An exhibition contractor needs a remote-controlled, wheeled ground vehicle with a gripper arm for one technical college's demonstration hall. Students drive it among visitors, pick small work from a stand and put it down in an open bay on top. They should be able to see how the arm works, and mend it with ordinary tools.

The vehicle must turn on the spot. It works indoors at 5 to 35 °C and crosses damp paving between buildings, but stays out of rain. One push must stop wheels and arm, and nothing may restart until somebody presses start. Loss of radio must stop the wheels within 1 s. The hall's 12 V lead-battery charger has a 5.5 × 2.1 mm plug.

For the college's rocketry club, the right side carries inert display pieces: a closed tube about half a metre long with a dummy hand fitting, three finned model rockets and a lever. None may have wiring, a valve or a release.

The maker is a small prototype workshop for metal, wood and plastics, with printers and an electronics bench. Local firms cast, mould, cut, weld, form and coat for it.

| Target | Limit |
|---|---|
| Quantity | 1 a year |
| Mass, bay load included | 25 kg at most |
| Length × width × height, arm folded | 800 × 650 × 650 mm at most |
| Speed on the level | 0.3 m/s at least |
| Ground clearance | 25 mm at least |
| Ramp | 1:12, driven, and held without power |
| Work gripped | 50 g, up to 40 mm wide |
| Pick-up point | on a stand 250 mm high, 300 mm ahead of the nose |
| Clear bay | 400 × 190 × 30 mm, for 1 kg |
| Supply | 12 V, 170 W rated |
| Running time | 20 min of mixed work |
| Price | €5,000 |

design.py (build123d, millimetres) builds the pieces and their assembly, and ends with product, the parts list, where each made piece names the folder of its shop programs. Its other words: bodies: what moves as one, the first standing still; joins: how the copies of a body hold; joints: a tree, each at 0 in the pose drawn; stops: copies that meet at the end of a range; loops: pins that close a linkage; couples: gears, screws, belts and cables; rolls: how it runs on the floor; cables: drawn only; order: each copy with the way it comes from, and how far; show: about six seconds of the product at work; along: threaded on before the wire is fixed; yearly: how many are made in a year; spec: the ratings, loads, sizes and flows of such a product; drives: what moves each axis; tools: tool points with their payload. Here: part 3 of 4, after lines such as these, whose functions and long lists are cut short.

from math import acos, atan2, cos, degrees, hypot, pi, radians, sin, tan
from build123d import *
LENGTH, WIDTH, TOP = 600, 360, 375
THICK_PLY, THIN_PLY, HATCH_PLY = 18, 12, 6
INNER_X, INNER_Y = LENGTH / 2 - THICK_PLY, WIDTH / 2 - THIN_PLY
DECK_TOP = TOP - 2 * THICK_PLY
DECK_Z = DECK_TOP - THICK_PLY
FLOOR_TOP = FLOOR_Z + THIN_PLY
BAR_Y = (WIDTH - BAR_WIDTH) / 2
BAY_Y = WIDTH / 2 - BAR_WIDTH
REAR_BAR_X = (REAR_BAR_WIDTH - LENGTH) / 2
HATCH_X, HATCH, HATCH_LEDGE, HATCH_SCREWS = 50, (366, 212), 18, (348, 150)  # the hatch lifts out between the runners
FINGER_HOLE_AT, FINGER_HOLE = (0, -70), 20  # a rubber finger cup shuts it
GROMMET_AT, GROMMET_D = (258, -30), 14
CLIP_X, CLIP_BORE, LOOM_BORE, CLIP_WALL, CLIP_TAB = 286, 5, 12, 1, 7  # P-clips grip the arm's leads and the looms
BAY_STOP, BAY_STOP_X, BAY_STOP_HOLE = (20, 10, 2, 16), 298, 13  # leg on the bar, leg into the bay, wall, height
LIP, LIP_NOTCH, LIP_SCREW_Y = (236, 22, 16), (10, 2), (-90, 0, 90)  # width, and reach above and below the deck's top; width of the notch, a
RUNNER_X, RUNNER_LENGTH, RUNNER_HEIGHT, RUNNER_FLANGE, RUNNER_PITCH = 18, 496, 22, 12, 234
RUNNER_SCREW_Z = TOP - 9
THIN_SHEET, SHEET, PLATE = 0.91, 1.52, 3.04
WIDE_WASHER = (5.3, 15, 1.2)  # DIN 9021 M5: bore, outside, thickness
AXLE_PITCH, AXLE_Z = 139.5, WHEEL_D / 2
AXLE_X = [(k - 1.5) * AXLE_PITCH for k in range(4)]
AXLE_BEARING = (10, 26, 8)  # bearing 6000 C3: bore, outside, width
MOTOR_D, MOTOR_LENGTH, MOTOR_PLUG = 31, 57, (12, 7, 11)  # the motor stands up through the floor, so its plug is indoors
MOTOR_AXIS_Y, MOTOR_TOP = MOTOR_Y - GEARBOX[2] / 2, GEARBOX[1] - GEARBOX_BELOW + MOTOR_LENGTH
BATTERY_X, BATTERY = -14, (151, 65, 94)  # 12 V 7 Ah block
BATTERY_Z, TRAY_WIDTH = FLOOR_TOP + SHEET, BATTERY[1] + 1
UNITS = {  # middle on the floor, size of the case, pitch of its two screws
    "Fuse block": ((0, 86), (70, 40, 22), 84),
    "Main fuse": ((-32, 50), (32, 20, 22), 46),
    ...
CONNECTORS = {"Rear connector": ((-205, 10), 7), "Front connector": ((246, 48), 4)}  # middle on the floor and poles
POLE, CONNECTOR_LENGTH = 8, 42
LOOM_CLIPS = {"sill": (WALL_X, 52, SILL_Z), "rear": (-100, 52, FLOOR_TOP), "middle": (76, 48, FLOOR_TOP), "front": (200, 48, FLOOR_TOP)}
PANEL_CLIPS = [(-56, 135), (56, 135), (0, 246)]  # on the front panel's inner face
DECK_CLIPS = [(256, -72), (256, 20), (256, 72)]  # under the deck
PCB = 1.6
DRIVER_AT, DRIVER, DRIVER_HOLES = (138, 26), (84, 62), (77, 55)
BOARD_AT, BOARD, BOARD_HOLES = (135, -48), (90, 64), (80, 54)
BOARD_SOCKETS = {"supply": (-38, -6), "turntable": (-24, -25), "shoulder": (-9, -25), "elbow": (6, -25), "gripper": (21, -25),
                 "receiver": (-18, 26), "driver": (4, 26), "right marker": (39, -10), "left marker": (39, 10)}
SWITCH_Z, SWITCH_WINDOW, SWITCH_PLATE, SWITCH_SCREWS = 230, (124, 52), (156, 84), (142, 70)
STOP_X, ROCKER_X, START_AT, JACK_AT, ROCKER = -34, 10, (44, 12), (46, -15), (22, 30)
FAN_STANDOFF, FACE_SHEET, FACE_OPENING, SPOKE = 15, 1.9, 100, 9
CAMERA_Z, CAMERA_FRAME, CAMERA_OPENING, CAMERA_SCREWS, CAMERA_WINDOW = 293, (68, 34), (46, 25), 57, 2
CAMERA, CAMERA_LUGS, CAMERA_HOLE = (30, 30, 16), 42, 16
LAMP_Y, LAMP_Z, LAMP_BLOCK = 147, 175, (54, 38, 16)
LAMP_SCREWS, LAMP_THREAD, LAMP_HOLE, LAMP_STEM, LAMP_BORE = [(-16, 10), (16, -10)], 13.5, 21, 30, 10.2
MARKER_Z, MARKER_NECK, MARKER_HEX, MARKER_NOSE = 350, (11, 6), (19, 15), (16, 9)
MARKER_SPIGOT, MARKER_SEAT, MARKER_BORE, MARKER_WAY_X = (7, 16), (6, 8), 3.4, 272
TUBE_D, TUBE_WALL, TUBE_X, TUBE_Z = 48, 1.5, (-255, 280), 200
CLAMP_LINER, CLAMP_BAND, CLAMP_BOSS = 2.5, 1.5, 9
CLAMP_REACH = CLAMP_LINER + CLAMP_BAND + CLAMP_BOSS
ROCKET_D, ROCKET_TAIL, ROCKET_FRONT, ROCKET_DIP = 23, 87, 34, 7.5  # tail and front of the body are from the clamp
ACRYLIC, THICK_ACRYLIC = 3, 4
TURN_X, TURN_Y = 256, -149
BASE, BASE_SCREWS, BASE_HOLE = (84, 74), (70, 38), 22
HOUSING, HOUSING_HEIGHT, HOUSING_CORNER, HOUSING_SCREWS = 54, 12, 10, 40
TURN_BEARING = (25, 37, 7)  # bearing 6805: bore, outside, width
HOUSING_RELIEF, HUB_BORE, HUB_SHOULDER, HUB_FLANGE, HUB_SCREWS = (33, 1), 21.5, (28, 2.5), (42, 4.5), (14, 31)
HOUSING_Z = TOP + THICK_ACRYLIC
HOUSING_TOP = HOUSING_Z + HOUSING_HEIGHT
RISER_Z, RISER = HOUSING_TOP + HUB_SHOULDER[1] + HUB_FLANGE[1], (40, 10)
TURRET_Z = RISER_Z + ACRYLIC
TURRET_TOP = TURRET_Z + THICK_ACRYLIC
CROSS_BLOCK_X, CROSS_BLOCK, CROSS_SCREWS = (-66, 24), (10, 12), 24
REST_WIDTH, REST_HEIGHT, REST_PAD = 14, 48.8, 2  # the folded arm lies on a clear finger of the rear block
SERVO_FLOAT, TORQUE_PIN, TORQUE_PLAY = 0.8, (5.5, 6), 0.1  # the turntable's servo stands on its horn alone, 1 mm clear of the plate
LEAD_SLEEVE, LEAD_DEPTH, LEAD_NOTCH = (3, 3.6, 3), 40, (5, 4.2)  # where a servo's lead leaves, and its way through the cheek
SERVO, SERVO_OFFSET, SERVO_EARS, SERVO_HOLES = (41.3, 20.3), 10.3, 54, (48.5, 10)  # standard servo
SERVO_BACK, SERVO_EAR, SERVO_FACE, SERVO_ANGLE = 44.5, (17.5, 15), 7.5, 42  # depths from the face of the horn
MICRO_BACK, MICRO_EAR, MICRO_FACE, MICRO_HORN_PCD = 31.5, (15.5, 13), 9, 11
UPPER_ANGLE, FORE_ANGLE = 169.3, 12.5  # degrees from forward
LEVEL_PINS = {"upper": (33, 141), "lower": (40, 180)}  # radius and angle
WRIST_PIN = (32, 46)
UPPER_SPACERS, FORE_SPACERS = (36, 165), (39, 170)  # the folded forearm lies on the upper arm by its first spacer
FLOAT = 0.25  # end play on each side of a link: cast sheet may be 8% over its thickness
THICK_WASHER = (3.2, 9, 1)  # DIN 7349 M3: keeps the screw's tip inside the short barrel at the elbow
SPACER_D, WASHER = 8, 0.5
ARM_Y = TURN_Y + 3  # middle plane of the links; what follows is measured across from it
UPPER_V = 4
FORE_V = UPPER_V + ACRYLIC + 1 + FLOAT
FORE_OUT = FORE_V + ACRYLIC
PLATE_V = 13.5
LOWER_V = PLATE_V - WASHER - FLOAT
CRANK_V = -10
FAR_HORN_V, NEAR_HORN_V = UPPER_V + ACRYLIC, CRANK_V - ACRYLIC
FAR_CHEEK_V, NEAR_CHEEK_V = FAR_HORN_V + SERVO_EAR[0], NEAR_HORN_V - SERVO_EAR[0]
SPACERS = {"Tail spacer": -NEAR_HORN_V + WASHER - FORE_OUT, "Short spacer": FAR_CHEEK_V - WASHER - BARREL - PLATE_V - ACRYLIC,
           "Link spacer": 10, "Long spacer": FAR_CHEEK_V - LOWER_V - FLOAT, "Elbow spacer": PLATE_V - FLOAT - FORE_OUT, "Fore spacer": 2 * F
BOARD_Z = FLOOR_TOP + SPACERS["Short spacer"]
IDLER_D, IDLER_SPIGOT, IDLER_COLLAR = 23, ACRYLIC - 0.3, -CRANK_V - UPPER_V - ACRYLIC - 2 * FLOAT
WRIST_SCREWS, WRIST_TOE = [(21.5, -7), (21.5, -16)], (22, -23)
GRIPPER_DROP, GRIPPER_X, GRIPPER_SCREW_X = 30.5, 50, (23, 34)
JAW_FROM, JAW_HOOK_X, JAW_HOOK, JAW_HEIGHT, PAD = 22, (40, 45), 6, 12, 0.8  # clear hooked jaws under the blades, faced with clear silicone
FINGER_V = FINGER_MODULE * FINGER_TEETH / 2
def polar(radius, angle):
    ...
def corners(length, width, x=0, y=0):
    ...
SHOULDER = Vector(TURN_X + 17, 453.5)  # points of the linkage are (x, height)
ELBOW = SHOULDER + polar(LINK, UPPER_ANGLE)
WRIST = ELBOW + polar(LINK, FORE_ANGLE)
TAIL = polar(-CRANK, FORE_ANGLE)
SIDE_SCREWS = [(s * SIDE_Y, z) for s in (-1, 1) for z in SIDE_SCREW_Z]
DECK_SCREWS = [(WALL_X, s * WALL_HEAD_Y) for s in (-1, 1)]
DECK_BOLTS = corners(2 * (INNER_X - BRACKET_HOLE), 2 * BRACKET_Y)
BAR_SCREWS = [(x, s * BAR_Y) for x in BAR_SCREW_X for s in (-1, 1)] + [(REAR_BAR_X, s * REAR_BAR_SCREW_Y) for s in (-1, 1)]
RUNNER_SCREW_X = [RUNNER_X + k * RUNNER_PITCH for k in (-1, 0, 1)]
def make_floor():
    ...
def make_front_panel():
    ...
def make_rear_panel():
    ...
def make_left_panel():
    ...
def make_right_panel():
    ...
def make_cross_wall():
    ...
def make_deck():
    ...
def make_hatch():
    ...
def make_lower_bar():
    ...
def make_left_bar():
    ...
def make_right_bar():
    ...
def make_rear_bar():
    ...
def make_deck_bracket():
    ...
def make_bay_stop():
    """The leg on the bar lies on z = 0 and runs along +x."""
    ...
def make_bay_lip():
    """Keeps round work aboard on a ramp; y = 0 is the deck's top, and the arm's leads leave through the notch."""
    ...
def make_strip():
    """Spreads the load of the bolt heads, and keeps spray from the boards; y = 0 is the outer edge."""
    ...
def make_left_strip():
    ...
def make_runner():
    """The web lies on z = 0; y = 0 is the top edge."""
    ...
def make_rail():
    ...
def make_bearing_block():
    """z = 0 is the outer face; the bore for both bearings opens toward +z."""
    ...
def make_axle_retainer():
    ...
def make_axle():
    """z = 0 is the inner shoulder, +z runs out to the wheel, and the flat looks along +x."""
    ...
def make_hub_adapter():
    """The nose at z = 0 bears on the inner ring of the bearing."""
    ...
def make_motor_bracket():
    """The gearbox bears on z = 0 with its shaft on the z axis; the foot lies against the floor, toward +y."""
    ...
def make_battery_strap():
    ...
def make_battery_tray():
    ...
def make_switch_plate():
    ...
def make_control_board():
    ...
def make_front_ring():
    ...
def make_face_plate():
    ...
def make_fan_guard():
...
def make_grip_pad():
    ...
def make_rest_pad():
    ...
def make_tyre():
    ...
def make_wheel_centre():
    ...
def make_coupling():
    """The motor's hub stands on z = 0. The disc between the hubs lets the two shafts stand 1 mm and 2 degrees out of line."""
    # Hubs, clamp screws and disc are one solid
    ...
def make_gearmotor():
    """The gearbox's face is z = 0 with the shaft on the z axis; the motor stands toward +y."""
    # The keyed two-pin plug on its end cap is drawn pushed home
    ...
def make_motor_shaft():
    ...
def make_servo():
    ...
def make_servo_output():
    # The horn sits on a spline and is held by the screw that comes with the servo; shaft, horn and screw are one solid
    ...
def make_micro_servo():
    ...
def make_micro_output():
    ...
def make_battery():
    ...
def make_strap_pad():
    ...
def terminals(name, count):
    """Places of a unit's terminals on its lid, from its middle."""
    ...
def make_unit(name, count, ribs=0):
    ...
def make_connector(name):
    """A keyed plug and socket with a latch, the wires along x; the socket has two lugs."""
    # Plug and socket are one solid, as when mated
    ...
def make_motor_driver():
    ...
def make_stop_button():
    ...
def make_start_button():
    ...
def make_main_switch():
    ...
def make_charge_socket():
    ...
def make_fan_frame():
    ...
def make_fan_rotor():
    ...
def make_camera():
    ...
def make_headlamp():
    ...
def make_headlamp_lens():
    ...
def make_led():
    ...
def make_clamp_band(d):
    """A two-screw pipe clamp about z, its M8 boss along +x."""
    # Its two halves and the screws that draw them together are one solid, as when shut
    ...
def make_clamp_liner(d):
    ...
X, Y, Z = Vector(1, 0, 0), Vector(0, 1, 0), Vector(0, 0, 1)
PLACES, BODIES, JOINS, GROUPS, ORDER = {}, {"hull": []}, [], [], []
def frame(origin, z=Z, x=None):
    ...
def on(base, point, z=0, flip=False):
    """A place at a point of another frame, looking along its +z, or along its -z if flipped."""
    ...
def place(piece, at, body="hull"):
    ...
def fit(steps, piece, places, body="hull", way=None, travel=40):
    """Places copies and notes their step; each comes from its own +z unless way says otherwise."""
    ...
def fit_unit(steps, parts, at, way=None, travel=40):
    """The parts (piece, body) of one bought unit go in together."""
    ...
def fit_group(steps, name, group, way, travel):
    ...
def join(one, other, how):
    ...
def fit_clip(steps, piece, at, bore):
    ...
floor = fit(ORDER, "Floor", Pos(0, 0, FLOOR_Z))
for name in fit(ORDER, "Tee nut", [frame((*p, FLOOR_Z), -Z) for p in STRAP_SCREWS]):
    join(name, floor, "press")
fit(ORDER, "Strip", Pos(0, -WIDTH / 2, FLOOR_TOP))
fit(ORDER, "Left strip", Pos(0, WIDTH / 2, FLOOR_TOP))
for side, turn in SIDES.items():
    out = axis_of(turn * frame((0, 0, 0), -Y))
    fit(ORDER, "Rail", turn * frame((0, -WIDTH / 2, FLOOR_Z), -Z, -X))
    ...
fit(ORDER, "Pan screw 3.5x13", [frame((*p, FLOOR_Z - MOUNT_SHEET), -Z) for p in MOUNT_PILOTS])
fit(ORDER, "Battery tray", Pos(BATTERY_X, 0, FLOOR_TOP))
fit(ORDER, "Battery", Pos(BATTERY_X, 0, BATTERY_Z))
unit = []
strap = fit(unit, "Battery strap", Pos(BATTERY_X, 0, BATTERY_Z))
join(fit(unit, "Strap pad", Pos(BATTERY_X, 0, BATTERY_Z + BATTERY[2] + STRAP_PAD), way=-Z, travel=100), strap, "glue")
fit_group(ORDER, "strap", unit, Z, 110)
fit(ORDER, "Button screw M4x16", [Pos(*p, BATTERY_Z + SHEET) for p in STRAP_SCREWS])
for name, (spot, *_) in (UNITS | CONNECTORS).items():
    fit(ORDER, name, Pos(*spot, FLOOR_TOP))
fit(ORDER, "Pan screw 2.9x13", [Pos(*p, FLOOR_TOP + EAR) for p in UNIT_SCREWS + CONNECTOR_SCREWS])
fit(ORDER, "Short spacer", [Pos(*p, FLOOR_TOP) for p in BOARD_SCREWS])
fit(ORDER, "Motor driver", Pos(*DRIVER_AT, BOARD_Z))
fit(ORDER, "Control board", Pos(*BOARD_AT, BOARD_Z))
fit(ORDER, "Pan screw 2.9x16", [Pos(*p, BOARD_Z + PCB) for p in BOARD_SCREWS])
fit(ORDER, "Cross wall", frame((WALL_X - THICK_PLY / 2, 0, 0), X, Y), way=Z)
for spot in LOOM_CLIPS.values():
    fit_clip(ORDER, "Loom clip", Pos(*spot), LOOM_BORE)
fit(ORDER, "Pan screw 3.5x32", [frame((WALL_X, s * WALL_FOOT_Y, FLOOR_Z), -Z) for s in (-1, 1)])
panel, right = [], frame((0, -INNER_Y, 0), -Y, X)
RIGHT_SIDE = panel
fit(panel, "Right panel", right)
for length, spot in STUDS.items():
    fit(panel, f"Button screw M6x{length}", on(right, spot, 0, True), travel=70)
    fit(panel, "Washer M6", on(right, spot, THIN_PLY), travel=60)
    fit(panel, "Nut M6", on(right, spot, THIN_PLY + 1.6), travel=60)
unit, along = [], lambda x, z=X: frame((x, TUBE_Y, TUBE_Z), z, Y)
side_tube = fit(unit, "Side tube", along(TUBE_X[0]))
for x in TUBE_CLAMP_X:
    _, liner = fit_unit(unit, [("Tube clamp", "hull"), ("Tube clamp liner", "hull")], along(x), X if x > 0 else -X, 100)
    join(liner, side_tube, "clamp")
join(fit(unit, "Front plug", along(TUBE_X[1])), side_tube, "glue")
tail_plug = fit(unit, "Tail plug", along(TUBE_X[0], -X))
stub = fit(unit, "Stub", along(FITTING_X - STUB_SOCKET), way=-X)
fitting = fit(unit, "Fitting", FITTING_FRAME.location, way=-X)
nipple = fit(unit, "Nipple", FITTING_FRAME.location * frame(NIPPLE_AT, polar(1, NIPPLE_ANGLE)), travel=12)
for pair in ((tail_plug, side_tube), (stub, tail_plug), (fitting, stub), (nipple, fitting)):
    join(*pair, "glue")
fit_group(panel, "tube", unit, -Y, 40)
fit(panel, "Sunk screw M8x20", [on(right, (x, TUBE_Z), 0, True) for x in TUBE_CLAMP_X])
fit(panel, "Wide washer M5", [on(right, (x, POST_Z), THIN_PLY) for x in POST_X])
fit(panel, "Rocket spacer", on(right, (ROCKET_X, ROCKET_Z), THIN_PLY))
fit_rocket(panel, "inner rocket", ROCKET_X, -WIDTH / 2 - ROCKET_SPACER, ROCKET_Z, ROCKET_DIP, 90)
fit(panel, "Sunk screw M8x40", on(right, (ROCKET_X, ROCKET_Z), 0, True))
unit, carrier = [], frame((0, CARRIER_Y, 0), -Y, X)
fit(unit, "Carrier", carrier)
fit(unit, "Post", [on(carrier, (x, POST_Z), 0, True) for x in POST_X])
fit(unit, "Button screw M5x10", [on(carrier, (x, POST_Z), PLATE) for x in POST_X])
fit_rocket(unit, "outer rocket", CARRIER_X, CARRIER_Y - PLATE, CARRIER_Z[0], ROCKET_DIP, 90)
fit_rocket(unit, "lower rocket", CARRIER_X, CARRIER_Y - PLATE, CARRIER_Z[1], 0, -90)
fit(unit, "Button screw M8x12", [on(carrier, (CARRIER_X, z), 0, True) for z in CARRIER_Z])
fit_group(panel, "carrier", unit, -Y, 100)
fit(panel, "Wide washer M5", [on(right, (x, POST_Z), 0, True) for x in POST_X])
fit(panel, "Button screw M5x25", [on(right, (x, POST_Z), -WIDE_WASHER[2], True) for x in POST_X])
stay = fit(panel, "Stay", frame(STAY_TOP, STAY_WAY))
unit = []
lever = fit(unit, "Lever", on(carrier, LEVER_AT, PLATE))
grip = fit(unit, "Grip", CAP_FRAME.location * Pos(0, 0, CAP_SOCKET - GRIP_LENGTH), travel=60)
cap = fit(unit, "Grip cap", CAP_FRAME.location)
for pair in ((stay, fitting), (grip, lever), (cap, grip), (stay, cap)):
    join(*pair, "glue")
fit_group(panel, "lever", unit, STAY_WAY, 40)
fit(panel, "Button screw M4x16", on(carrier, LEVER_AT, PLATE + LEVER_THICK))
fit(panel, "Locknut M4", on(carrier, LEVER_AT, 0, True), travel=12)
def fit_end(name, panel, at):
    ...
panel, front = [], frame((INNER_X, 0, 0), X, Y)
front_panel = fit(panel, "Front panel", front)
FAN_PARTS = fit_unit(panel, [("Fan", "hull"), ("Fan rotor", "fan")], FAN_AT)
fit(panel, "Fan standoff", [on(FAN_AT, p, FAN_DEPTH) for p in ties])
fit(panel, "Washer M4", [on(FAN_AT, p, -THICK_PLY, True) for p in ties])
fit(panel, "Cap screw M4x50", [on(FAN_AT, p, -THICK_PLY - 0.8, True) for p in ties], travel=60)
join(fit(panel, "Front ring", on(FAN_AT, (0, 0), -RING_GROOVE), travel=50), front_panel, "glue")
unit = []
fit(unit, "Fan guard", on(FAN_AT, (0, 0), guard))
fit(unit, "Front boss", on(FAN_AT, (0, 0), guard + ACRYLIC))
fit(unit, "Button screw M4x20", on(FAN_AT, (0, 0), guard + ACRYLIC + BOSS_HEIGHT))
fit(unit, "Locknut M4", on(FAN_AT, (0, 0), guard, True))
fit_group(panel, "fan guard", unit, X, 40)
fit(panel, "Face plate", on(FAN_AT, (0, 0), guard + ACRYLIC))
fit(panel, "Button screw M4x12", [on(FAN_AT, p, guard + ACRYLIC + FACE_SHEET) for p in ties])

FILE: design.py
fit(panel, "Camera window", on(front, (0, CAMERA_Z), THICK_PLY))
fit(panel, "Camera frame", on(front, (0, CAMERA_Z), THICK_PLY + CAMERA_WINDOW))
fit(panel, "Pan screw 2.9x16", [on(front, (s * CAMERA_SCREWS / 2, CAMERA_Z), THICK_PLY + CAMERA_WINDOW + PLATE) for s in (-1, 1)])
fit(panel, "Camera", on(front, (0, CAMERA_Z), 0, True))
fit(panel, "Pan screw 2.9x13", [on(front, (s * CAMERA_LUGS / 2, CAMERA_Z), -2, True) for s in (-1, 1)])
for s, side in ((-1, "right"), (1, "left")):
    unit, at = [], on(front, (s * LAMP_Y, LAMP_Z), THICK_PLY)
    fit(unit, "Lamp block", at)
    fit_unit(unit, [("Headlamp", "hull"), ("Headlamp lens", "hull")], on(at, (0, 0), LAMP_BLOCK[2]))
    fit(unit, "Locknut M10", on(at, (0, 0), 0, True))
    fit_group(panel, f"{side} lamp", unit, X, 40)
    fit(panel, "Washer M4", [on(at, p, -THICK_PLY, True) for p in LAMP_SCREWS])
    fit(panel, "Button screw M4x30", [on(at, p, -THICK_PLY - 0.8, True) for p in LAMP_SCREWS])
for spot in PANEL_CLIPS:
    fit_clip(panel, "Cable clip", front * frame(spot, -Z, -X), CLIP_BORE)
fit_end("front", panel, front)

panel, unit, rear = [], [], frame((-INNER_X, 0, 0), -X, -Y)
SWITCHES = on(rear, (0, SWITCH_Z), THICK_PLY)
fit(panel, "Rear panel", rear)
switch_plate = fit(unit, "Switch plate", SWITCHES)
join(fit(unit, "Main switch", on(SWITCHES, (ROCKER_X, 0), SHEET)), switch_plate, "snap")
fit(unit, "Stop button", on(SWITCHES, (STOP_X, 0), SHEET), travel=60)
fit(unit, "Button nut", on(SWITCHES, (STOP_X, 0), 0, True), travel=60)
fit(unit, "Start button", on(SWITCHES, START_AT, SHEET))
fit(unit, "Start nut", on(SWITCHES, START_AT, 0, True))
fit(unit, "Charge socket", on(SWITCHES, JACK_AT, SHEET))
fit(unit, "Socket nut", on(SWITCHES, JACK_AT, 0, True))
fit_group(panel, "switches", unit, -X, 60)
fit(panel, "Pan screw 2.9x13", [on(SWITCHES, p, SHEET) for p in corners(*SWITCH_SCREWS)])
fit_end("rear", panel, rear)

# Deck and bay
unit = []
deck = fit(unit, "Deck", Pos(0, 0, DECK_Z))
for name in fit(unit, "Tee nut", [frame((*p, DECK_Z), -Z) for p in corners(*HATCH_SCREWS, HATCH_X)]):
    join(name, deck, "press")
join(fit(unit, "Grommet", Pos(*GROMMET_AT, DECK_TOP)), deck, "snap")
for spot in DECK_CLIPS:
    fit_clip(unit, "Cable clip", frame((*spot, DECK_Z), -Z, Y), CLIP_BORE)
fit_group(ORDER, "deck", unit, Z, 40)
fit(ORDER, "Wood screw 3x35", [Pos(*p, DECK_TOP) for p in DECK_SCREWS])
fit(ORDER, "Sunk screw M4x25", [Pos(*p, DECK_TOP) for p in DECK_BOLTS])
for z in (DECK_TOP, DECK_TOP + THICK_PLY):
    fit(ORDER, "Rear bar", Pos(REAR_BAR_X, 0, z))
for s, name in ((-1, "Right bar"), (1, "Left bar")):
    bar = fit(ORDER, "Lower bar", Pos(0, s * BAR_Y, DECK_TOP))
    holder = fit(ORDER, "Marker holder", frame((LENGTH / 2, s * BAR_Y, MARKER_Z), X, Y))
    join(holder, bar, "glue")
    join(fit(ORDER, "Marker LED", frame((LENGTH / 2 + MARKER_NECK[1] + MARKER_HEX[1] + MARKER_NOSE[1] - MARKER_SEAT[1], s * BAR_Y, MARKER_Z), X)), holder, "glue")
    unit = []
    fit(unit, name, Pos(0, s * BAR_Y, DECK_TOP + THICK_PLY))
    fit(unit, "Runner", frame((RUNNER_X, s * BAY_Y, TOP), Y * -s, X * s))
    fit(unit, "Pan screw 2.9x13", [frame((x, s * (BAY_Y - THIN_SHEET), RUNNER_SCREW_Z), Y * -s) for x in RUNNER_SCREW_X])
    stop = frame((BAY_STOP_X, s * BAY_Y, RUNNER_SCREW_Z), Y * -s, -X)
    fit(unit, "Bay stop", stop)
    fit(unit, "Pan screw 2.9x13", on(stop, (BAY_STOP_HOLE, 0), BAY_STOP[2]))
    fit_group(ORDER, name.lower(), unit, Z, 40)
fit(ORDER, "Wood screw 4x50", [Pos(*p, TOP) for p in BAR_SCREWS], travel=60)
lip = on(front, (0, DECK_TOP), THICK_PLY)
fit(ORDER, "Bay lip", lip)
fit(ORDER, "Pan screw 2.9x13", [on(lip, (y, -THICK_PLY / 2), SHEET) for y in LIP_SCREW_Y])

# Turntable
unit, table = [], Pos(TURN_X, TURN_Y, 0)
fit(unit, "Turret plate", on(table, (0, 0), TURRET_Z), "turret")
rest, _ = [fit(unit, piece, table * frame((x - CROSS_BLOCK[0] / 2, 0, TURRET_TOP), X, Y), "turret", Z) for piece, x in zip(("Arm rest", "Cross block"), CROSS_BLOCK_X)]
join(fit(unit, "Rest pad", on(table, (CROSS_BLOCK_X[0], ARM_Y - TURN_Y), TURRET_TOP + REST_HEIGHT), "turret"), rest, "glue")
fit(unit, "Button screw M3x12", [on(table, p, TURRET_Z, True) for p in CROSS_BLOCK_SCREWS], "turret")
TURN_SERVO_AT = on(table, (0, 0), HOUSING_TOP, True)
servo = []
TURN_SERVO = fit_unit(servo, [("Servo", "turret"), ("Servo output", "hull")], TURN_SERVO_AT, Z)
fit(servo, "Button screw M3x8", [on(TURN_SERVO_AT, p, -SERVO_EAR[0], True) for p in TORQUE_PINS], "turret")
fit(servo, "Torque pin", [on(TURN_SERVO_AT, p, -SERVO_EAR[1]) for p in TORQUE_PINS], "turret")
fit_group(unit, "turntable servo", servo, Z, 40)
fit(unit, "Riser", [on(table, (0, s * HUB_SCREWS[1] / 2), RISER_Z) for s in (-1, 1)], "turret", -Z)
hub = fit(unit, "Turntable hub", on(table, (0, 0), HOUSING_TOP), "turret", -Z)
fit(unit, "Washer M3", [on(table, p, TURRET_TOP) for p in corners(*HUB_SCREWS)], "turret")
fit(unit, "Button screw M3x12", [on(table, p, TURRET_TOP + WASHER) for p in corners(*HUB_SCREWS)], "turret")
fit(unit, "Bearing retainer", on(table, (0, 0), HOUSING_TOP), way=-Z)
inner, outer = fit_unit(unit, [("Turntable bearing inner", "turret"), ("Turntable bearing outer", "hull")], on(table, (0, 0), HOUSING_TOP - TURN_BEARING[2]), -Z)
join(inner, hub, "press")
join(outer, fit(unit, "Turntable housing", on(table, (0, 0), HOUSING_Z), way=-Z), "press")
fit(unit, "Button screw M3x16", [on(table, p, HOUSING_Z, True) for p in HORN_SCREWS])
fit(unit, "Base plate", on(table, (0, 0), TOP), way=-Z)
fit(unit, "Button screw M3x20", [on(table, p, TOP, True) for p in corners(HOUSING_SCREWS, HOUSING_SCREWS)])
for x, y in corners(HOUSING_SCREWS, HOUSING_SCREWS):
    unit.append({"put": [place("Nut M3", on(table, (x, y), HOUSING_TOP + SHEET))], "path": [[0, 0, 2.8], [0, y, 0]]})
fit_group(ORDER, "turntable", unit, Z, 40)
fit(ORDER, "Pan screw 2.9x16", [on(table, p, HOUSING_Z) for p in corners(*BASE_SCREWS)], travel=60)


# Arm
def arm(point, v, angle=0, way=-1):
    """A place in the arm's plane: v across it, x at the angle, z toward the right side (way -1) or the left (+1)."""
    return frame((point.X, ARM_Y + v, point.Y), Y * way, (cos(radians(angle)), 0, sin(radians(angle))))


def toward(angle):
    return Vector(cos(radians(angle)), 0, sin(radians(angle)))


def fit_cheek(steps, horn_v, way):
    """Bolts a cheek over a servo whose horn looks along way."""
    servo = arm(SHOULDER, horn_v, SERVO_ANGLE, way)
    cheek = fit(steps, "Cheek", arm(Vector(TURN_X, TURRET_TOP), horn_v - way * SERVO_EAR[0] + ACRYLIC * (way < 0)), "turret", Y * -way)
    fit(steps, "Button screw M3x8", [on(servo, p, -SERVO_EAR[0] - ACRYLIC, True) for p in SERVO_SCREWS], "turret")
    fit(steps, "Square nut M3", [on(servo, p, -SERVO_EAR[1]) for p in SERVO_SCREWS], "turret", travel=8)
    return cheek


def fit_cheek_screws(v, way):
    fit(ORDER, "Button screw M3x10", [arm(Vector(TURN_X + x, TURRET_TOP + CROSS_BLOCK[1] / 2), v, 0, way) for x in CROSS_BLOCK_X], "turret")


def rod_with_barrels(body, start, angle, v, barrels, piece="Rod", barrel="Barrel"):
    """A rod whose left face is at v, with a barrel (point, body, side of its flange) in its eyes."""
    unit = []
    fit(unit, piece, arm(start, v, angle), body)
    for point, owner, way in barrels:
        fit(unit, barrel, arm(point, v + FLOAT if way < 0 else v - ACRYLIC - FLOAT, 0, way), owner, travel=10)
    return unit


def bond_spacer(steps, piece, plate, point, body, v, way):
    """Bonds a barrel's spacer over its hole in the face at v, so that the pivot goes together with one key and one spanner."""
    join(fit(steps, piece, arm(point, v, 0, way), body), plate, "glue")


def fit_bolts(steps, length, points, v, body):
    """Screws from the right side, with washers on the face at v."""
    fit(steps, "Washer M3", [arm(p, v) for p in points], body)
    fit(steps, f"Button screw M3x{length}", [arm(p, v - WASHER) for p in points], body)


def fit_locknuts(steps, points, v, body):
    fit(steps, "Washer M3", [arm(p, v, 0, 1) for p in points], body)
    fit(steps, "Locknut M3", [arm(p, v + WASHER, 0, 1) for p in points], body)


def fit_finger(steps, piece, at, jaw_z):
    unit, body = [], piece.lower()
    blade = fit(unit, piece, at, body)
    jaw = fit(unit, "Jaw", on(at, (0, 0), jaw_z), body, -Z)
    join(jaw, blade, "glue")
    join(fit(unit, "Grip pad", on(at, (0, 0), jaw_z), body, Plane(at).y_dir, 10), jaw, "glue")
    fit_group(steps, body, unit, -Z, 40)


unit = []

low, high, top = polar(*LEVEL_PINS["lower"]), polar(*LEVEL_PINS["upper"]), polar(*WRIST_PIN)
SHOULDER_SERVO = fit_unit(unit, [("Servo", "turret"), ("Servo output", "upper arm")], arm(SHOULDER, FAR_HORN_V, SERVO_ANGLE))
cheek = fit_cheek(unit, FAR_HORN_V, -1)
bond_spacer(unit, "Long spacer", cheek, SHOULDER + low, "turret", FAR_CHEEK_V, -1)
bond_spacer(unit, "Washer M3", cheek, SHOULDER + high, "turret", FAR_CHEEK_V, -1)
HORN_TURN = (UPPER_ANGLE - SERVO_ANGLE) % 90
PLACES["Servo output"][-1] *= Rot(0, 0, HORN_TURN)
upper = arm(SHOULDER, FAR_HORN_V, UPPER_ANGLE)
driven_plate = fit(unit, "Driven arm plate", upper, "upper arm")
fit(unit, "Horn washer", on(upper, (0, 0), ACRYLIC), "upper arm")
fit(unit, "Button screw M3x8", [on(upper, p, ACRYLIC + SHEET) for p in HORN_SCREWS], "upper arm")
join(fit(unit, "Arm web", on(upper, (0, 0), ACRYLIC), "upper arm"), driven_plate, "glue")
fit(unit, "Idle arm plate", arm(SHOULDER, -UPPER_V, UPPER_ANGLE), "upper arm")
fit_bolts(unit, 14, [SHOULDER + polar(x, UPPER_ANGLE) for x in UPPER_SPACERS], -UPPER_V - ACRYLIC, "upper arm")
fit_group(ORDER, "upper arm", unit, Y, 80)
fit_cheek_screws(FAR_CHEEK_V + ACRYLIC, 1)

spots = [ELBOW + polar(x, FORE_ANGLE) for x in FORE_SPACERS]
fit(ORDER, "Long sleeve", [arm(ELBOW, 0, 0, s) for s in (-1, 1)], "forearm")
tail_plate = fit(ORDER, "Tail plate", arm(ELBOW, -FORE_V, FORE_ANGLE), "forearm")
bond_spacer(ORDER, "Tail spacer", tail_plate, ELBOW + TAIL, "forearm", -FORE_OUT, -1)
fit_bolts(ORDER, 30, [ELBOW] + spots, -FORE_OUT, "forearm")
fit(ORDER, "Fore spacer", [arm(p, -FORE_V, 0, 1) for p in spots], "forearm")
fit(ORDER, "Forearm plate", arm(ELBOW, FORE_OUT, FORE_ANGLE), "forearm", Y)
fit_locknuts(ORDER, spots, FORE_OUT, "forearm")

unit, crank = [], arm(SHOULDER, CRANK_V, FORE_ANGLE + 180)
rod_v = NEAR_HORN_V - WASHER - FLOAT
bond_spacer(unit, "Washer M3", fit(unit, "Crank", crank, "crank"), SHOULDER + TAIL, "crank", NEAR_HORN_V, -1)
fit(unit, "Idler pin", on(crank, (0, 0), 0, True), "crank")
fit_group(unit, "drive rod", rod_with_barrels("drive rod", SHOULDER + TAIL, UPPER_ANGLE, rod_v, [(SHOULDER + TAIL, "crank", -1), (ELBOW + TAIL, "forearm", -1)]), -Y, 30)
fit(unit, "Button screw M3x8", arm(SHOULDER + TAIL, CRANK_V, 0, 1), "crank")
ELBOW_SERVO = fit_unit(unit, [("Servo", "turret"), ("Servo output", "crank")], arm(SHOULDER, NEAR_HORN_V, SERVO_ANGLE, 1), -Y)
PLACES["Servo output"][-1] = arm(SHOULDER, NEAR_HORN_V, FORE_ANGLE, 1)
fit(unit, "Sunk screw M3x8", [on(crank, p, -IDLER_COLLAR, True) for p in HORN_SCREWS], "crank")
fit_cheek(unit, NEAR_HORN_V, 1)
fit_group(ORDER, "crank", unit, -Y, 60)
fit_cheek_screws(NEAR_CHEEK_V - ACRYLIC, -1)
fit(ORDER, "Button screw M3x10", arm(ELBOW + TAIL, -FORE_V, 0, 1), "forearm")

unit = []
fit(ORDER, "Elbow spacer", arm(ELBOW, FORE_OUT, 0, 1), "forearm")
elbow_plate = fit(unit, "Elbow plate", arm(ELBOW, PLATE_V + ACRYLIC), "elbow plate")
bond_spacer(unit, "Washer M3", elbow_plate, ELBOW + low, "elbow plate", PLATE_V, -1)
bond_spacer(unit, "Long spacer", elbow_plate, ELBOW + top, "elbow plate", PLATE_V, -1)
bond_spacer(unit, "Short spacer", elbow_plate, ELBOW + high, "elbow plate", PLATE_V + ACRYLIC, 1)
fit_group(ORDER, "elbow plate", unit, Y, 40)
fit(ORDER, "Barrel", arm(ELBOW, PLATE_V - FLOAT, 0, 1), "forearm")
GROUPS.append({"group": "lower rod", "steps": rod_with_barrels("lower level rod", SHOULDER + low, UPPER_ANGLE, LOWER_V, [(SHOULDER + low, "turret", -1), (ELBOW + low, "elbow plate", -1)], "Lower rod", "Short barrel")})
ORDER.append({"put": ["@lower rod"], "path": [[0, 0, -18], [-300, 0, 0]]})
fit(ORDER, "Button screw M3x18", arm(SHOULDER + low, FAR_CHEEK_V + ACRYLIC, 0, 1), "turret")
fit(ORDER, "Thick washer M3", arm(ELBOW + low, PLATE_V + ACRYLIC, 0, 1), "elbow plate")
fit(ORDER, "Button screw M3x8", arm(ELBOW + low, PLATE_V + ACRYLIC + THICK_WASHER[2], 0, 1), "elbow plate")
fit_group(ORDER, "upper rod", rod_with_barrels("upper level rod", SHOULDER + high, UPPER_ANGLE, FAR_CHEEK_V - WASHER - FLOAT, [(SHOULDER + high, "turret", -1), (ELBOW + high, "elbow plate", 1)], "Level rod"), Z, 80)
fit(ORDER, "Button screw M3x8", arm(SHOULDER + high, FAR_CHEEK_V + ACRYLIC, 0, 1), "turret")
fit(ORDER, "Button screw M3x12", arm(ELBOW + high, PLATE_V), "elbow plate")

unit, hand = [], Pos(WRIST.X, ARM_Y, WRIST.Y - GRIPPER_DROP - ACRYLIC)
fit(unit, "Gripper plate", hand, "wrist")
MICRO_AT = hand * frame((GRIPPER_X, -FINGER_V, ACRYLIC - MICRO_EAR[1]), -Z, -Y)
GRIPPER_SERVO = fit_unit(unit, [("Micro servo", "wrist"), ("Micro servo output", "driven finger")], MICRO_AT, Z)
unit[-1] = {"put": GRIPPER_SERVO, "path": [[0, 0, 4.3], [0, 3.5, 0], [0, 0, 30]]}
fit(unit, "Pan screw M2x8", [on(MICRO_AT, p, -MICRO_EAR[0], True) for p in MICRO_SCREWS], "wrist")
unit.append({"put": [place("Square nut M2", on(MICRO_AT, p, ACRYLIC - MICRO_EAR[1]), "wrist") for p in MICRO_SCREWS], "path": [[0, 0, -3], [20, 0, 0]]})
driven = on(hand, (GRIPPER_X, -FINGER_V), -MICRO_EAR[1])
fit_finger(unit, "Driven finger", driven, -JAW_HEIGHT)
fit(unit, "Pan screw M2x5", [on(driven, p, 0, True) for p in FINGER_SCREWS], "driven finger")
fit(unit, "Button screw M3x18", on(hand, (GRIPPER_X, FINGER_V), ACRYLIC), "wrist")
fit(unit, "Link spacer", on(hand, (GRIPPER_X, FINGER_V), 0, True), "wrist")
fit_finger(unit, "Idle finger", on(hand, (GRIPPER_X, FINGER_V), -SPACERS["Link spacer"] - FLOAT, True), ACRYLIC)
fit(unit, "Barrel", on(hand, (GRIPPER_X, FINGER_V), -SPACERS["Link spacer"], True), "wrist")
fit(unit, "Wrist block", arm(WRIST, UPPER_V), "wrist", Z)
fit(unit, "Button screw M3x10", [on(hand, (x, 0), 0, True) for x in GRIPPER_SCREW_X], "wrist")
fit(unit, "Wrist plate", arm(WRIST, -UPPER_V), "wrist")
spots = [WRIST + Vector(p) for p in WRIST_SCREWS] + [WRIST + top]
fit_bolts(unit, 20, spots, -UPPER_V - ACRYLIC, "wrist")
fit(unit, "Short sleeve", arm(WRIST + top, 0), "wrist", Y)
link_v = PLATE_V - SPACERS["Long spacer"] - FLOAT
fit_group(unit, "wrist link", rod_with_barrels("wrist link", ELBOW + top, FORE_ANGLE, link_v, [(ELBOW + top, "elbow plate", -1)]), Y, 30)
fit(unit, "Short sleeve", arm(WRIST + top, 0, 0, 1), "wrist")
fit(unit, "Wrist plate", arm(WRIST, UPPER_V + ACRYLIC), "wrist", Y)
fit_locknuts(unit, spots, UPPER_V + ACRYLIC, "wrist")
fit(unit, "Long sleeve", [arm(WRIST, 0, 0, s) for s in (-1, 1)], "forearm")
fit_group(ORDER, "wrist", unit, toward(FORE_ANGLE), 280)
fit_bolts(ORDER, 30, [WRIST], -FORE_OUT, "forearm")
fit_locknuts(ORDER, [WRIST], FORE_OUT, "forearm")
fit(ORDER, "Button screw M3x18", arm(ELBOW + top, PLATE_V + ACRYLIC, 0, 1), "elbow plate")

# The hull is closed last, once it is wired; hatch and side panels come off again from outside.
fit_clip(ORDER, "Cable clip", Pos(CLIP_X, GROMMET_AT[1], DECK_TOP), CLIP_BORE)
fit(ORDER, "Left panel", frame((0, INNER_Y, 0), Y, -X))
fit_group(ORDER, "right side", RIGHT_SIDE, -Y, 60)
fit(ORDER, "Wood screw 3x35", [on(end, p, THICK_PLY) for end in (front, rear) for p in SIDE_SCREWS])
hatch = fit(ORDER, "Hatch", Pos(HATCH_X, 0, DECK_TOP - HATCH_PLY))
join(fit(ORDER, "Finger cup", on(Pos(HATCH_X, 0, 0), FINGER_HOLE_AT, DECK_TOP)), hatch, "snap")
fit(ORDER, "Sunk screw M4x20", [Pos(*p, DECK_TOP) for p in corners(*HATCH_SCREWS, HATCH_X)])


def copies(piece, shape):
    return [at * shape for at in PLACES[piece]]


if __name__ == "__main__":
    assembly = Compound(children=[
        *copies("Floor", make_floor()),  # Floor
        *copies("Front panel", make_front_panel()),  # Front panel
        *copies("Rear panel", make_rear_panel()),  # Rear panel
        *copies("Left panel", make_left_panel()),  # Left panel
        *copies("Right panel", make_right_panel()),  # Right panel
        *copies("Cross wall", make_cross_wall()),  # Cross wall
        *copies("Deck", make_deck()),  # Deck
        *copies("Hatch", make_hatch()),  # Hatch
        *copies("Lower bar", make_lower_bar()),  # Lower bar
        *copies("Left bar", make_left_bar()),  # Left bar
        *copies("Right bar", make_right_bar()),  # Right bar
        *copies("Rear bar", make_rear_bar()),  # Rear bar
        *copies("Deck bracket", make_deck_bracket()),  # Deck bracket
        *copies("Strip", make_strip()),  # Strip
        *copies("Left strip", make_left_strip()),  # Left strip
        *copies("Runner", make_runner()),  # Runner
        *copies("Bay stop", make_bay_stop()),  # Bay stop
        *copies("Bay lip", make_bay_lip()),  # Bay lip
        *copies("Rail", make_rail()),  # Rail
        *copies("Bearing block", make_bearing_block()),  # Bearing block
        *copies("Axle retainer", make_axle_retainer()),  # Axle retainer
        *copies("Axle", make_axle()),  # Axle
        *copies("Hub adapter", make_hub_adapter()),  # Hub adapter
        *copies("Motor bracket", make_motor_bracket()),  # Motor bracket
        *copies("Battery tray", make_battery_tray()),  # Battery tray
        *copies("Battery strap", make_battery_strap()),  # Battery strap
        *copies("Switch plate", make_switch_plate()),  # Switch plate
        *copies("Control board", make_control_board()),  # Control board
        *copies("Front ring", make_front_ring()),  # Front ring
        *copies("Face plate", make_face_plate()),  # Face plate
        *copies("Fan guard", make_fan_guard()),  # Fan guard
        *copies("Front boss", make_front_boss()),  # Front boss
        *copies("Camera frame", make_camera_frame()),  # Camera frame
        *copies("Camera window", make_camera_window()),  # Camera window
        *copies("Lamp block", make_lamp_block()),  # Lamp block
        *copies("Marker holder", make_marker_holder()),  # Marker holder
        *copies("Side tube", make_side_tube()),  # Side tube
        *copies("Front plug", make_front_plug()),  # Front plug
        *copies("Tail plug", make_tail_plug()),  # Tail plug
        *copies("Stub", make_stub()),  # Stub
        *copies("Fitting", make_fitting()),  # Fitting
        *copies("Nipple", make_nipple()),  # Nipple
        *copies("Stay", make_stay()),  # Stay
        *copies("Lever", make_lever()),  # Lever
        *copies("Grip", make_grip()),  # Grip
        *copies("Grip cap", make_grip_cap()),  # Grip cap
        *copies("Rocket body", make_rocket_body()),  # Rocket body
        *copies("Rocket nose", make_rocket_nose()),  # Rocket nose
        *copies("Fin", make_fin()),  # Fin
        *copies("Rocket spacer", make_rocket_spacer()),  # Rocket spacer
        *copies("Post", make_post()),  # Post
        *copies("Carrier", make_carrier()),  # Carrier
        *copies("Base plate", make_base_plate()),  # Base plate
        *copies("Turntable housing", make_turntable_housing()),  # Turntable housing
        *copies("Bearing retainer", make_bearing_retainer()),  # Bearing retainer
        *copies("Turntable hub", make_turntable_hub()),  # Turntable hub
        *copies("Riser", make_riser()),  # Riser
        *copies("Turret plate", make_turret_plate()),  # Turret plate
        *copies("Cross block", make_cross_block()),  # Cross block
        *copies("Arm rest", make_arm_rest()),  # Arm rest
        *copies("Cheek", make_cheek()),  # Cheek
        *copies("Driven arm plate", make_driven_arm_plate()),  # Driven arm plate
        *copies("Idle arm plate", make_idle_arm_plate()),  # Idle arm plate
        *copies("Arm web", make_arm_web()),  # Arm web
        *copies("Horn washer", make_horn_washer()),  # Horn washer
        *copies("Forearm plate", make_forearm_plate()),  # Forearm plate
        *copies("Tail plate", make_tail_plate()),  # Tail plate
        *copies("Rod", make_rod()),  # Rod
        *copies("Lower rod", make_lower_rod()),  # Lower rod
        *copies("Level rod", make_level_rod()),  # Level rod
        *copies("Crank", make_crank()),  # Crank
        *copies("Elbow plate", make_elbow_plate()),  # Elbow plate
        *copies("Wrist plate", make_wrist_plate()),  # Wrist plate
        *copies("Wrist block", make_wrist_block()),  # Wrist block
        *copies("Gripper plate", make_gripper_plate()),  # Gripper plate
        *copies("Driven finger", make_driven_finger()),  # Driven finger
        *copies("Idle finger", make_idle_finger()),  # Idle finger
        *copies("Jaw", make_jaw()),  # Jaw
        *copies("Barrel", make_barrel()),  # Barrel
        *copies("Idler pin", make_idler_pin()),  # Idler pin
        *copies("Long sleeve", make_long_sleeve()),  # Long sleeve
        *copies("Short sleeve", make_short_sleeve()),  # Short sleeve
        *copies("Tail spacer", make_tail_spacer()),  # Tail spacer
        *copies("Short spacer", make_short_spacer()),  # Short spacer
        *copies("Link spacer", make_link_spacer()),  # Link spacer
        *copies("Long spacer", make_long_spacer()),  # Long spacer
        *copies("Elbow spacer", make_elbow_spacer()),  # Elbow spacer
        *copies("Fore spacer", make_fore_spacer()),  # Fore spacer
        *copies("Short barrel", make_short_barrel()),  # Short barrel
        *copies("Tyre", make_tyre()),  # Tyre
        *copies("Wheel centre", make_wheel_centre()),  # Wheel centre
        *copies("Axle bearing inner", make_inner_ring(AXLE_BEARING, 15.1)),  # Axle bearing inner
        *copies("Axle bearing outer", make_outer_ring(AXLE_BEARING, 15.1)),  # Axle bearing outer
        *copies("Turntable bearing inner", make_inner_ring(TURN_BEARING, 28.8)),  # Turntable bearing inner
        *copies("Turntable bearing outer", make_outer_ring(TURN_BEARING, 28.8)),  # Turntable bearing outer
        *copies("Gearmotor", make_gearmotor()),  # Gearmotor
        *copies("Gearmotor shaft", make_motor_shaft()),  # Gearmotor shaft
        *copies("Coupling", make_coupling()),  # Coupling
        *copies("Servo", make_servo()),  # Servo
        *copies("Servo output", make_servo_output()),  # Servo output
        *copies("Micro servo", make_micro_servo()),  # Micro servo
        *copies("Micro servo output", make_micro_output()),  # Micro servo output
        *copies("Battery", make_battery()),  # Battery
        *copies("Strap pad", make_strap_pad()),  # Strap pad
        *copies("Fuse block", make_unit("Fuse block", 11, 4)),  # Fuse block
        *copies("Main fuse", make_unit("Main fuse", 2, 1)),  # Main fuse
        *copies("Charge fuse", make_unit("Charge fuse", 2, 1)),  # Charge fuse
        *copies("Relay", make_unit("Relay", 6)),  # Relay
        *copies("Converter", make_unit("Converter", 4, 6)),  # Converter
        *copies("Receiver", make_unit("Receiver", 4)),  # Receiver
        *copies("Motor driver", make_motor_driver()),  # Motor driver
        *copies("Rear connector", make_connector("Rear connector")),  # Rear connector
        *copies("Front connector", make_connector("Front connector")),  # Front connector
        *copies("Stop button", make_stop_button()),  # Stop button
        *copies("Button nut", make_nut(22, 25, 3)),  # Button nut
        *copies("Start button", make_start_button()),  # Start button
        *copies("Start nut", make_nut(16, 19, 3)),  # Start nut
        *copies("Main switch", make_main_switch()),  # Main switch
        *copies("Charge socket", make_charge_socket()),  # Charge socket
        *copies("Socket nut", make_nut(8, 13, 4)),  # Socket nut
        *copies("Fan", make_fan_frame()),  # Fan
        *copies("Fan rotor", make_fan_rotor()),  # Fan rotor
        *copies("Camera", make_camera()),  # Camera
        *copies("Headlamp", make_headlamp()),  # Headlamp
        *copies("Headlamp lens", make_headlamp_lens()),  # Headlamp lens
        *copies("Marker LED", make_led()),  # Marker LED
        *copies("Tube clamp", make_clamp_band(TUBE_D)),  # Tube clamp
        *copies("Tube clamp liner", make_clamp_liner(TUBE_D)),  # Tube clamp liner
        *copies("Rocket clamp", make_clamp_band(ROCKET_D)),  # Rocket clamp
        *copies("Rocket clamp liner", make_clamp_liner(ROCKET_D)),  # Rocket clamp liner
        *copies("Tee nut", make_tee_nut()),  # Tee nut
        *copies("Grommet", make_grommet()),  # Grommet
        *copies("Finger cup", make_finger_cup()),  # Finger cup
        *copies("Cable clip", make_cable_clip(CLIP_BORE)),  # Cable clip
        *copies("Loom clip", make_cable_clip(LOOM_BORE)),  # Loom clip
        *copies("Grip pad", make_grip_pad()),  # Grip pad
        *copies("Rest pad", make_rest_pad()),  # Rest pad
        *copies("Fan standoff", make_nut(4, 7, FAN_STANDOFF)),  # Fan standoff
        *copies("Torque pin", make_nut(3, *TORQUE_PIN)),  # Torque pin
        *copies("Wide washer M5", make_washer(*WIDE_WASHER)),  # Wide washer M5
        *copies("Thick washer M3", make_washer(*THICK_WASHER)),  # Thick washer M3
        *copies("Square nut M2", make_square_nut(2, 4, 1.2)),  # Square nut M2
        *copies("Square nut M3", make_square_nut(3, 5.5, 1.8)),  # Square nut M3
        *copies("Button screw M3x8", make_button_screw(3, 8)),  # Button screw M3x8
        *copies("Button screw M3x10", make_button_screw(3, 10)),  # Button screw M3x10
        *copies("Button screw M3x12", make_button_screw(3, 12)),  # Button screw M3x12
        *copies("Button screw M3x14", make_button_screw(3, 14)),  # Button screw M3x14
        *copies("Button screw M3x16", make_button_screw(3, 16)),  # Button screw M3x16
        *copies("Button screw M3x18", make_button_screw(3, 18)),  # Button screw M3x18
        *copies("Button screw M3x20", make_button_screw(3, 20)),  # Button screw M3x20
        *copies("Button screw M3x30", make_button_screw(3, 30)),  # Button screw M3x30
        *copies("Button screw M4x8", make_button_screw(4, 8)),  # Button screw M4x8
        *copies("Button screw M4x10", make_button_screw(4, 10)),  # Button screw M4x10
        *copies("Button screw M4x12", make_button_screw(4, 12)),  # Button screw M4x12
        *copies("Button screw M4x16", make_button_screw(4, 16)),  # Button screw M4x16
        *copies("Button screw M4x20", make_button_screw(4, 20)),  # Button screw M4x20
        *copies("Button screw M4x30", make_button_screw(4, 30)),  # Button screw M4x30
        *copies("Button screw M5x10", make_button_screw(5, 10)),  # Button screw M5x10
        *copies("Button screw M5x25", make_button_screw(5, 25)),  # Button screw M5x25
        *copies("Button screw M6x25", make_button_screw(6, 25)),  # Button screw M6x25
        *copies("Button screw M6x60", make_button_screw(6, 60)),  # Button screw M6x60
        *copies("Button screw M8x12", make_button_screw(8, 12)),  # Button screw M8x12
        *copies("Cap screw M4x50", make_cap_screw(4, 50)),  # Cap screw M4x50
        *copies("Cap screw M10x30", make_cap_screw(10, 30)),  # Cap screw M10x30
        *copies("Locknut M3", make_nut(3, 5.5, 2.4, 1.6)),  # Locknut M3
        *copies("Locknut M4", make_nut(4, 7, 3.2, 1.8)),  # Locknut M4
        *copies("Locknut M8", make_nut(8, 13, 6.8, 2.4)),  # Locknut M8
        *copies("Locknut M10", make_nut(10, 16, 8.4, 3)),  # Locknut M10
        *copies("Nut M3", make_nut(3, 5.5, 2.4)),  # Nut M3
        *copies("Nut M6", make_nut(6, 10, 5.2)),  # Nut M6
        *copies("Pan screw 2.9x13", make_tapping_screw(2.9, 13)),  # Pan screw 2.9x13
        *copies("Pan screw 2.9x16", make_tapping_screw(2.9, 16)),  # Pan screw 2.9x16
        *copies("Pan screw 3.5x13", make_tapping_screw(3.5, 13)),  # Pan screw 3.5x13
        *copies("Pan screw 3.5x32", make_tapping_screw(3.5, 32)),  # Pan screw 3.5x32
        *copies("Pan screw M2x5", make_pan_screw(2, 5)),  # Pan screw M2x5
        *copies("Pan screw M2x8", make_pan_screw(2, 8)),  # Pan screw M2x8
        *copies("Set screw M4x5", make_set_screw(4, 5)),  # Set screw M4x5
        *copies("Sunk screw M3x8", make_sunk_screw(3, 8)),  # Sunk screw M3x8
        *copies("Sunk screw M4x20", make_sunk_screw(4, 20)),  # Sunk screw M4x20
        *copies("Sunk screw M4x25", make_sunk_screw(4, 25)),  # Sunk screw M4x25
        *copies("Sunk screw M8x20", make_sunk_screw(8, 20)),  # Sunk screw M8x20
        *copies("Sunk screw M8x40", make_sunk_screw(8, 40)),  # Sunk screw M8x40
        *copies("Washer M3", make_washer(3.2, 7, 0.5)),  # Washer M3
        *copies("Washer M4", make_washer(4.3, 9, 0.8)),  # Washer M4
        *copies("Washer M6", make_washer(6.4, 12, 1.6)),  # Washer M6
        *copies("Washer M8", make_washer(8.4, 16, 1.6)),  # Washer M8
        *copies("Wood screw 3x35", make_wood_screw(3, 35)),  # Wood screw 3x35
        *copies("Wood screw 4x50", make_wood_screw(4, 50)),  # Wood screw 4x50
    ])

# ---------------------------------------------------------------- the product
WHEEL = "trolley wheel 100 x 30, rubber on pressed steel, bore 10, three bolt holes on a 35 circle"
GEARMOTOR = "self-locking worm geared motor 58 x 40, 12 V 18 W, 100:1, 1 N m at 70 rpm, with PTC and keyed plug"
STANDARD_SERVO = "standard servo 5 V 2.5 A, 21 kg cm, metal gears, with disc horn"
MICRO_SERVO = "micro servo 5 V 0.7 A, 1.8 kg cm, with horn"
FAN_MOTOR = "fan with brushless motor, 92 x 25, 12 V 2 W"
HEADLAMP = "LED spot lamp 12 V 3 W, stem M10 x 30"


def made(piece, material, finish, **more):
    return {"folder": piece.lower().replace(" ", "_"), "material": material, "finish": finish, **more}


def tapped(d, pitch, points, start, end, male=False):
    return [{"male": male, "d": d, "pitch": pitch, "from": [*p, start], "to": [*p, end]} for p in points]


def clamp_thread(d):
    return [{"male": False, "d": 8, "pitch": 1.25, "from": [d / 2 + CLAMP_REACH, 0, 0], "to": [d / 2 + CLAMP_REACH - CLAMP_BOSS, 0, 0]}]


def spot(point, v=0):
    return [point.X, ARM_Y + v, point.Y]


def hinge(name, parent, moves, at, axis=(0, 1, 0), **more):
    return {"name": name, "type": "hinge", "on": parent, "moves": moves, "at": list(at), "axis": list(axis), **more}


def servo_drive(joint, by, speed):
    return {"joint": joint, "by": by, "rated": 0.7, "peak": 2.0, "speed": speed, "brake": False}


def cable(d, finish, *points):
    """A point is (x, y, z) on the hull, or (body, (x, y, z))."""
    points = [(p[0], Vector(p[1])) if isinstance(p, tuple) and isinstance(p[0], str) else ("hull", Vector(p)) for p in points]
    ways = [(points[min(k + 1, len(points) - 1)][1] - points[max(k - 1, 0)][1]).normalized() for k in range(len(points))]
    return {"d": d, "finish": finish, "through": [[body, [round(v, 1) for v in p], [round(v, 2) for v in way]] for (body, p), way in zip(points, ways)]}


def pair(d, plus, minus, *way):
    """A red and a black core; plus and minus give the two ends of each, and between them the cores run one above the other."""
    return [cable(d, finish, ends[0], *[Vector(p) + Z * lift for p in way], ends[1]) for finish, ends, lift in ((RED, plus, d / 2), (BLACK, minus, -d / 2))]


def rise(terminal, toward, d):
    """Where a wire has curved half way over from its terminal."""
    lean = Vector(toward) - terminal
    return terminal + Z * 5 * d + (lean - Z * lean.Z).normalized() * 3 * d


def jumper(d, finish, start, end, *way):
    """A wire between two terminals that look upward."""
    return cable(d, finish, start, rise(start, way[0], d), *way, rise(end, way[-1], d), end)


def point(at, *local):
    return (at * Pos(*local)).position


def posts(name, count):
    return [Vector(*UNITS[name][0], FLOOR_TOP + 4) + Vector(p) for p in terminals(name, count)]


def socket(name, pin=0):
    return Vector(*BOARD_AT, BOARD_Z + PCB) + Vector(BOARD_SOCKETS[name]) + Y * pin


def poles(name, end):
    """Where the wires leave a connector toward -x or +x, each with a point further out."""
    (x, y), count = CONNECTORS[name]
    return [[Vector(x + end * (CONNECTOR_LENGTH / 2 + out), y + (k - (count - 1) / 2) * POLE, FLOOR_TOP + POLE / 2 + out / 8) for out in (0, 8)] for k in range(count)]


def through(name, lane):
    """A core's way forward through a loom clip: the middle lane is 0, and 1 to 6 lie round it."""
    spot = Vector(LOOM_CLIPS[name]) + Z * (LOOM_BORE / 2 + CLIP_WALL) + Plane.YZ.from_local_coords(polar(3.9 * bool(lane), 60 * lane))
    return [spot + X * out for out in (-11, -5, 5, 11)]


def lifted(terminal, by=14):
    return [terminal, terminal + Z * by]


RED, BLACK, BROWN, ORANGE, WHITE, GREY = "red plastic", "black plastic", "#7a3b1e plastic", "#d9622b plastic", "white plastic", "grey plastic"
FEED, STOP_WAY, BATTERY_RETURN, CHARGE_RETURN, DRIVE_WAY, FAN_WAY, LAMP_WAY, DRIVE_RETURN, SERVO_RETURN, FAN_RETURN, LAMP_RETURN = posts("Fuse block", 11)
FUSE, CHARGE_FUSE = posts("Main fuse", 2), posts("Charge fuse", 2)
DRIVE_IN, HOLD_IN, HOLD_OUT, COIL, COIL_RETURN, DRIVE_OUT = posts("Relay", 6)
CONVERTER, RECEIVER = posts("Converter", 4), posts("Receiver", 4)
POLES = [Vector(BATTERY_X + 12 - BATTERY[0] / 2, s * 22, BATTERY_Z + BATTERY[2] + 6) for s in (-1, 1)]
BRIDGE = [Vector(*DRIVER_AT, BOARD_Z + PCB) + Vector(DRIVER[0] / 2 - 6, 5.5 * (k - 2.5), 11) for k in range(6)]
BRUSHES = {s: [[Vector(x + pin, s * MOTOR_AXIS_Y, AXLE_Z + MOTOR_TOP + MOTOR_PLUG[2]) for x in AXLE_X] for pin in (-3, 3)] for s in (-1, 1)}
STOP = [point(SWITCHES, STOP_X + s * 5, 0, SHEET - 49) for s in (-1, 1)]
START = [point(SWITCHES, START_AT[0] + s * 4, START_AT[1], SHEET - 29) for s in (-1, 1)]
ROCKER_TABS = [point(SWITCHES, ROCKER_X, s * 6, SHEET - 29) for s in (-1, 1)]
JACK = [point(SWITCHES, JACK_AT[0] + s * 2, JACK_AT[1], SHEET - 13) for s in (-1, 1)]
PANEL_CLIP_X, DECK_CLIP_Z = INNER_X - CLIP_WALL - CLIP_BORE / 2, DECK_Z - CLIP_WALL - CLIP_BORE / 2
# Each pole of the rear connector: core, colour, its end on the panel, its lane in the loom, and its way on to its end on the floor.
REAR_CORES = [
    (1.6, BLACK, JACK[0], 3, [(-52, 76, 160), *lifted(CHARGE_RETURN)[::-1]]),
    (1.6, RED, JACK[1], 4, [(-60, 46, 158), (10, 50, 160), *lifted(CHARGE_FUSE[0])[::-1]]),
    (2, RED, START[0], 5, [(-62, 62, 156), (40, 64, 154), *through("middle", 1), (112, 76, 166), *lifted(HOLD_OUT)[::-1]]),
    (3.6, RED, ROCKER_TABS[0], 0, [(-60, 54, 152), *lifted(FUSE[1], 18)[::-1]]),
    (3.6, RED, ROCKER_TABS[1], 1, [(-58, 72, 152), *lifted(FEED, 18)[::-1]]),
    (2, RED, STOP[1], 6, [(-62, 66, 152), (40, 66, 151), *through("middle", 2), (108, 78, 164), *lifted(HOLD_IN)[::-1]]),
    (2, RED, STOP[0], 2, [(-56, 76, 156), *lifted(STOP_WAY)[::-1]]),
]
FRONT_CORES = [(RED, LAMP_WAY), (BLACK, LAMP_RETURN), (RED, FAN_WAY), (BLACK, FAN_RETURN)]
FRONT_POLES = poles("Front connector", 1)
LEAD_EXIT = (SERVO[0] / 2 - SERVO_OFFSET + LEAD_SLEEVE[0], 0, -LEAD_DEPTH)
ENTRY, CLIP = Vector(*GROMMET_AT, DECK_TOP), Vector(CLIP_X, GROMMET_AT[1], DECK_TOP + CLIP_WALL + CLIP_BORE / 2)


def flat_lead(across, *points):
    """Ground, supply and pulse, side by side."""
    shifted = lambda p, k: (p[0], Vector(p[1]) + across * k) if isinstance(p, tuple) and isinstance(p[0], str) else Vector(p) + across * k
    return [cable(1.2, finish, *[shifted(p, 1.2 * k) for p in points]) for k, finish in ((-1, BROWN), (0, RED), (1, ORANGE))]


def servo_lead(name, lane, *outside):
    """From the turret in a free loop to the clip and the grommet, and down to the control board. The four leads lie on top of each other."""
    clip, entry = CLIP + Z * 1.2 * lane, ENTRY - X * 1.2 * lane
    return flat_lead(Y, *outside, (342 + 2 * lane, -62, 353 + 2 * lane), clip + Vector(32, -3, 2), clip + X * 16, clip + X * 5, clip - X * 5, clip + Vector(-11, 0, 1), clip + Vector(-20, 0, 6),
                     entry + Z * 4, entry - Z * 6, entry - Z * 26, entry + Vector(-30, -20, -108), socket(name) + Z * 40, socket(name))


def on_forearm(along, above, v):
    return "forearm", spot(ELBOW + polar(along, FORE_ANGLE) + polar(above, FORE_ANGLE + 90), v)


def on_upper_arm(along, above, v):
    return "upper arm", spot(SHOULDER + polar(along, UPPER_ANGLE) + polar(above, UPPER_ANGLE - 90), v)


# 12 V, 27 A at most: battery - 30 A fuse - main switch - fuse block (4 mm2). Behind that fuse, ahead of the switch: 5 A fuse - charge socket.
#   way 1, 25 A: relay pole 1 - motor driver, which holds each side to 11 A - four motors side by side (1.5 A each, 2.75 A at the limit).
#     Their worms lock, so the vehicle stands on a ramp without current; a PTC in each motor opens if its wheel alone is jammed.
#   way 2, 7.5 A: stop button - start button, bridged by relay pole 2 - relay coil and converter (3.8 A).
#     The stop cuts wheels, servos and controller, and nothing runs again until start is pressed.
#   way 3, 1 A: fan and camera (0.4 A); way 4, 1 A: headlamps (0.5 A). Each end panel unplugs at its own connector.
# 5 V, 10 A: converter - control board, with a PTC fuse for each branch: three standard servos (2.5 A stalled, 2.6 A fuses, 0.33 mm2),
#   micro servo (0.7 A, 0.75 A fuse), and controller, receiver and marker LEDs (0.5 A fuse).
#   Each servo's lead carries supply, ground and pulse, and ends in a keyed plug under the hatch; its potentiometer and driver are inside it.
CABLES = [
    jumper(3.6, RED, POLES[1], FUSE[0], (-58, 46, 228), (-44, 54, 190)),
    jumper(3.6, BLACK, POLES[0], BATTERY_RETURN, (-100, 10, 234), (-84, 52, 222), (-40, 90, 180)),
    jumper(1.6, RED, FUSE[1], CHARGE_FUSE[1], (FUSE[1] + CHARGE_FUSE[1]) / 2 + Z * 16),
    *[cable(d, finish, *pole, (pole[1] + tab) / 2 + X * 22, tab + X * 16, tab) for (d, finish, tab, _, _), pole in zip(REAR_CORES, poles("Rear connector", -1))],
    *[cable(d, finish, *pole, *through("sill", lane), *through("rear", lane), *way) for (d, finish, _, lane, way), pole in zip(REAR_CORES, poles("Rear connector", 1))],
    cable(2, RED, STOP[1], STOP[1] + X * 12, (-232, -8, 254), START[1] + X * 16, START[1]),
    jumper(3.6, RED, DRIVE_WAY, DRIVE_IN, (60, 104, 178)),
    jumper(3.6, RED, DRIVE_OUT, BRIDGE[2], (168, 58, 166)),
    cable(3.6, BLACK, *lifted(DRIVE_RETURN, 18), (44, 70, 156), *through("middle", 0), (104, 46, 138), *lifted(BRIDGE[3], 20)[::-1]),
    jumper(1.6, RED, HOLD_OUT, COIL, (HOLD_OUT + COIL) / 2 + Vector(0, -8, 12)),
    jumper(2, BLACK, SERVO_RETURN, COIL_RETURN, (66, 106, 174), (120, 106, 172)),
    cable(2, RED, *lifted(COIL), (172, 70, 160), *through("front", 1), (216, 30, 146), *lifted(CONVERTER[0])[::-1]),
    cable(2, BLACK, *lifted(COIL_RETURN), (175, 72, 160), *through("front", 2), (218, 32, 148), *lifted(CONVERTER[1])[::-1]),
    *pair(2.4, (CONVERTER[2], socket("supply", 2.5)), (CONVERTER[3], socket("supply", -2.5)), (240, 4, 148), (205, -10, 154), (130, -14, 150), socket("supply") + Vector(0, 4, 24)),
    *[jumper(2.4, finish, BRIDGE[k], BRUSHES[s][pin][-1], (190 + 3 * pin, 13 + s * 48, 170)) for s, ways in ((-1, (0, 1)), (1, (4, 5))) for pin, (k, finish) in enumerate(zip(ways, (RED, BLACK)))],
    *[jumper(2.4, finish, start, end, (start + end) / 2 + Vector(0, -s * (6 + 3 * pin), 26))
      for s in (-1, 1) for pin, finish in enumerate((RED, BLACK)) for start, end in zip(BRUSHES[s][pin], BRUSHES[s][pin][1:])],
    # Ground, two PWM and two direction lines to the motor driver: five cores as one cable
    jumper(2.4, GREY, socket("driver"), Vector(DRIVER_AT[0], DRIVER_AT[1] + 5 - DRIVER[1] / 2, BOARD_Z + PCB + 7), (DRIVER_AT[0], -11, 139)),
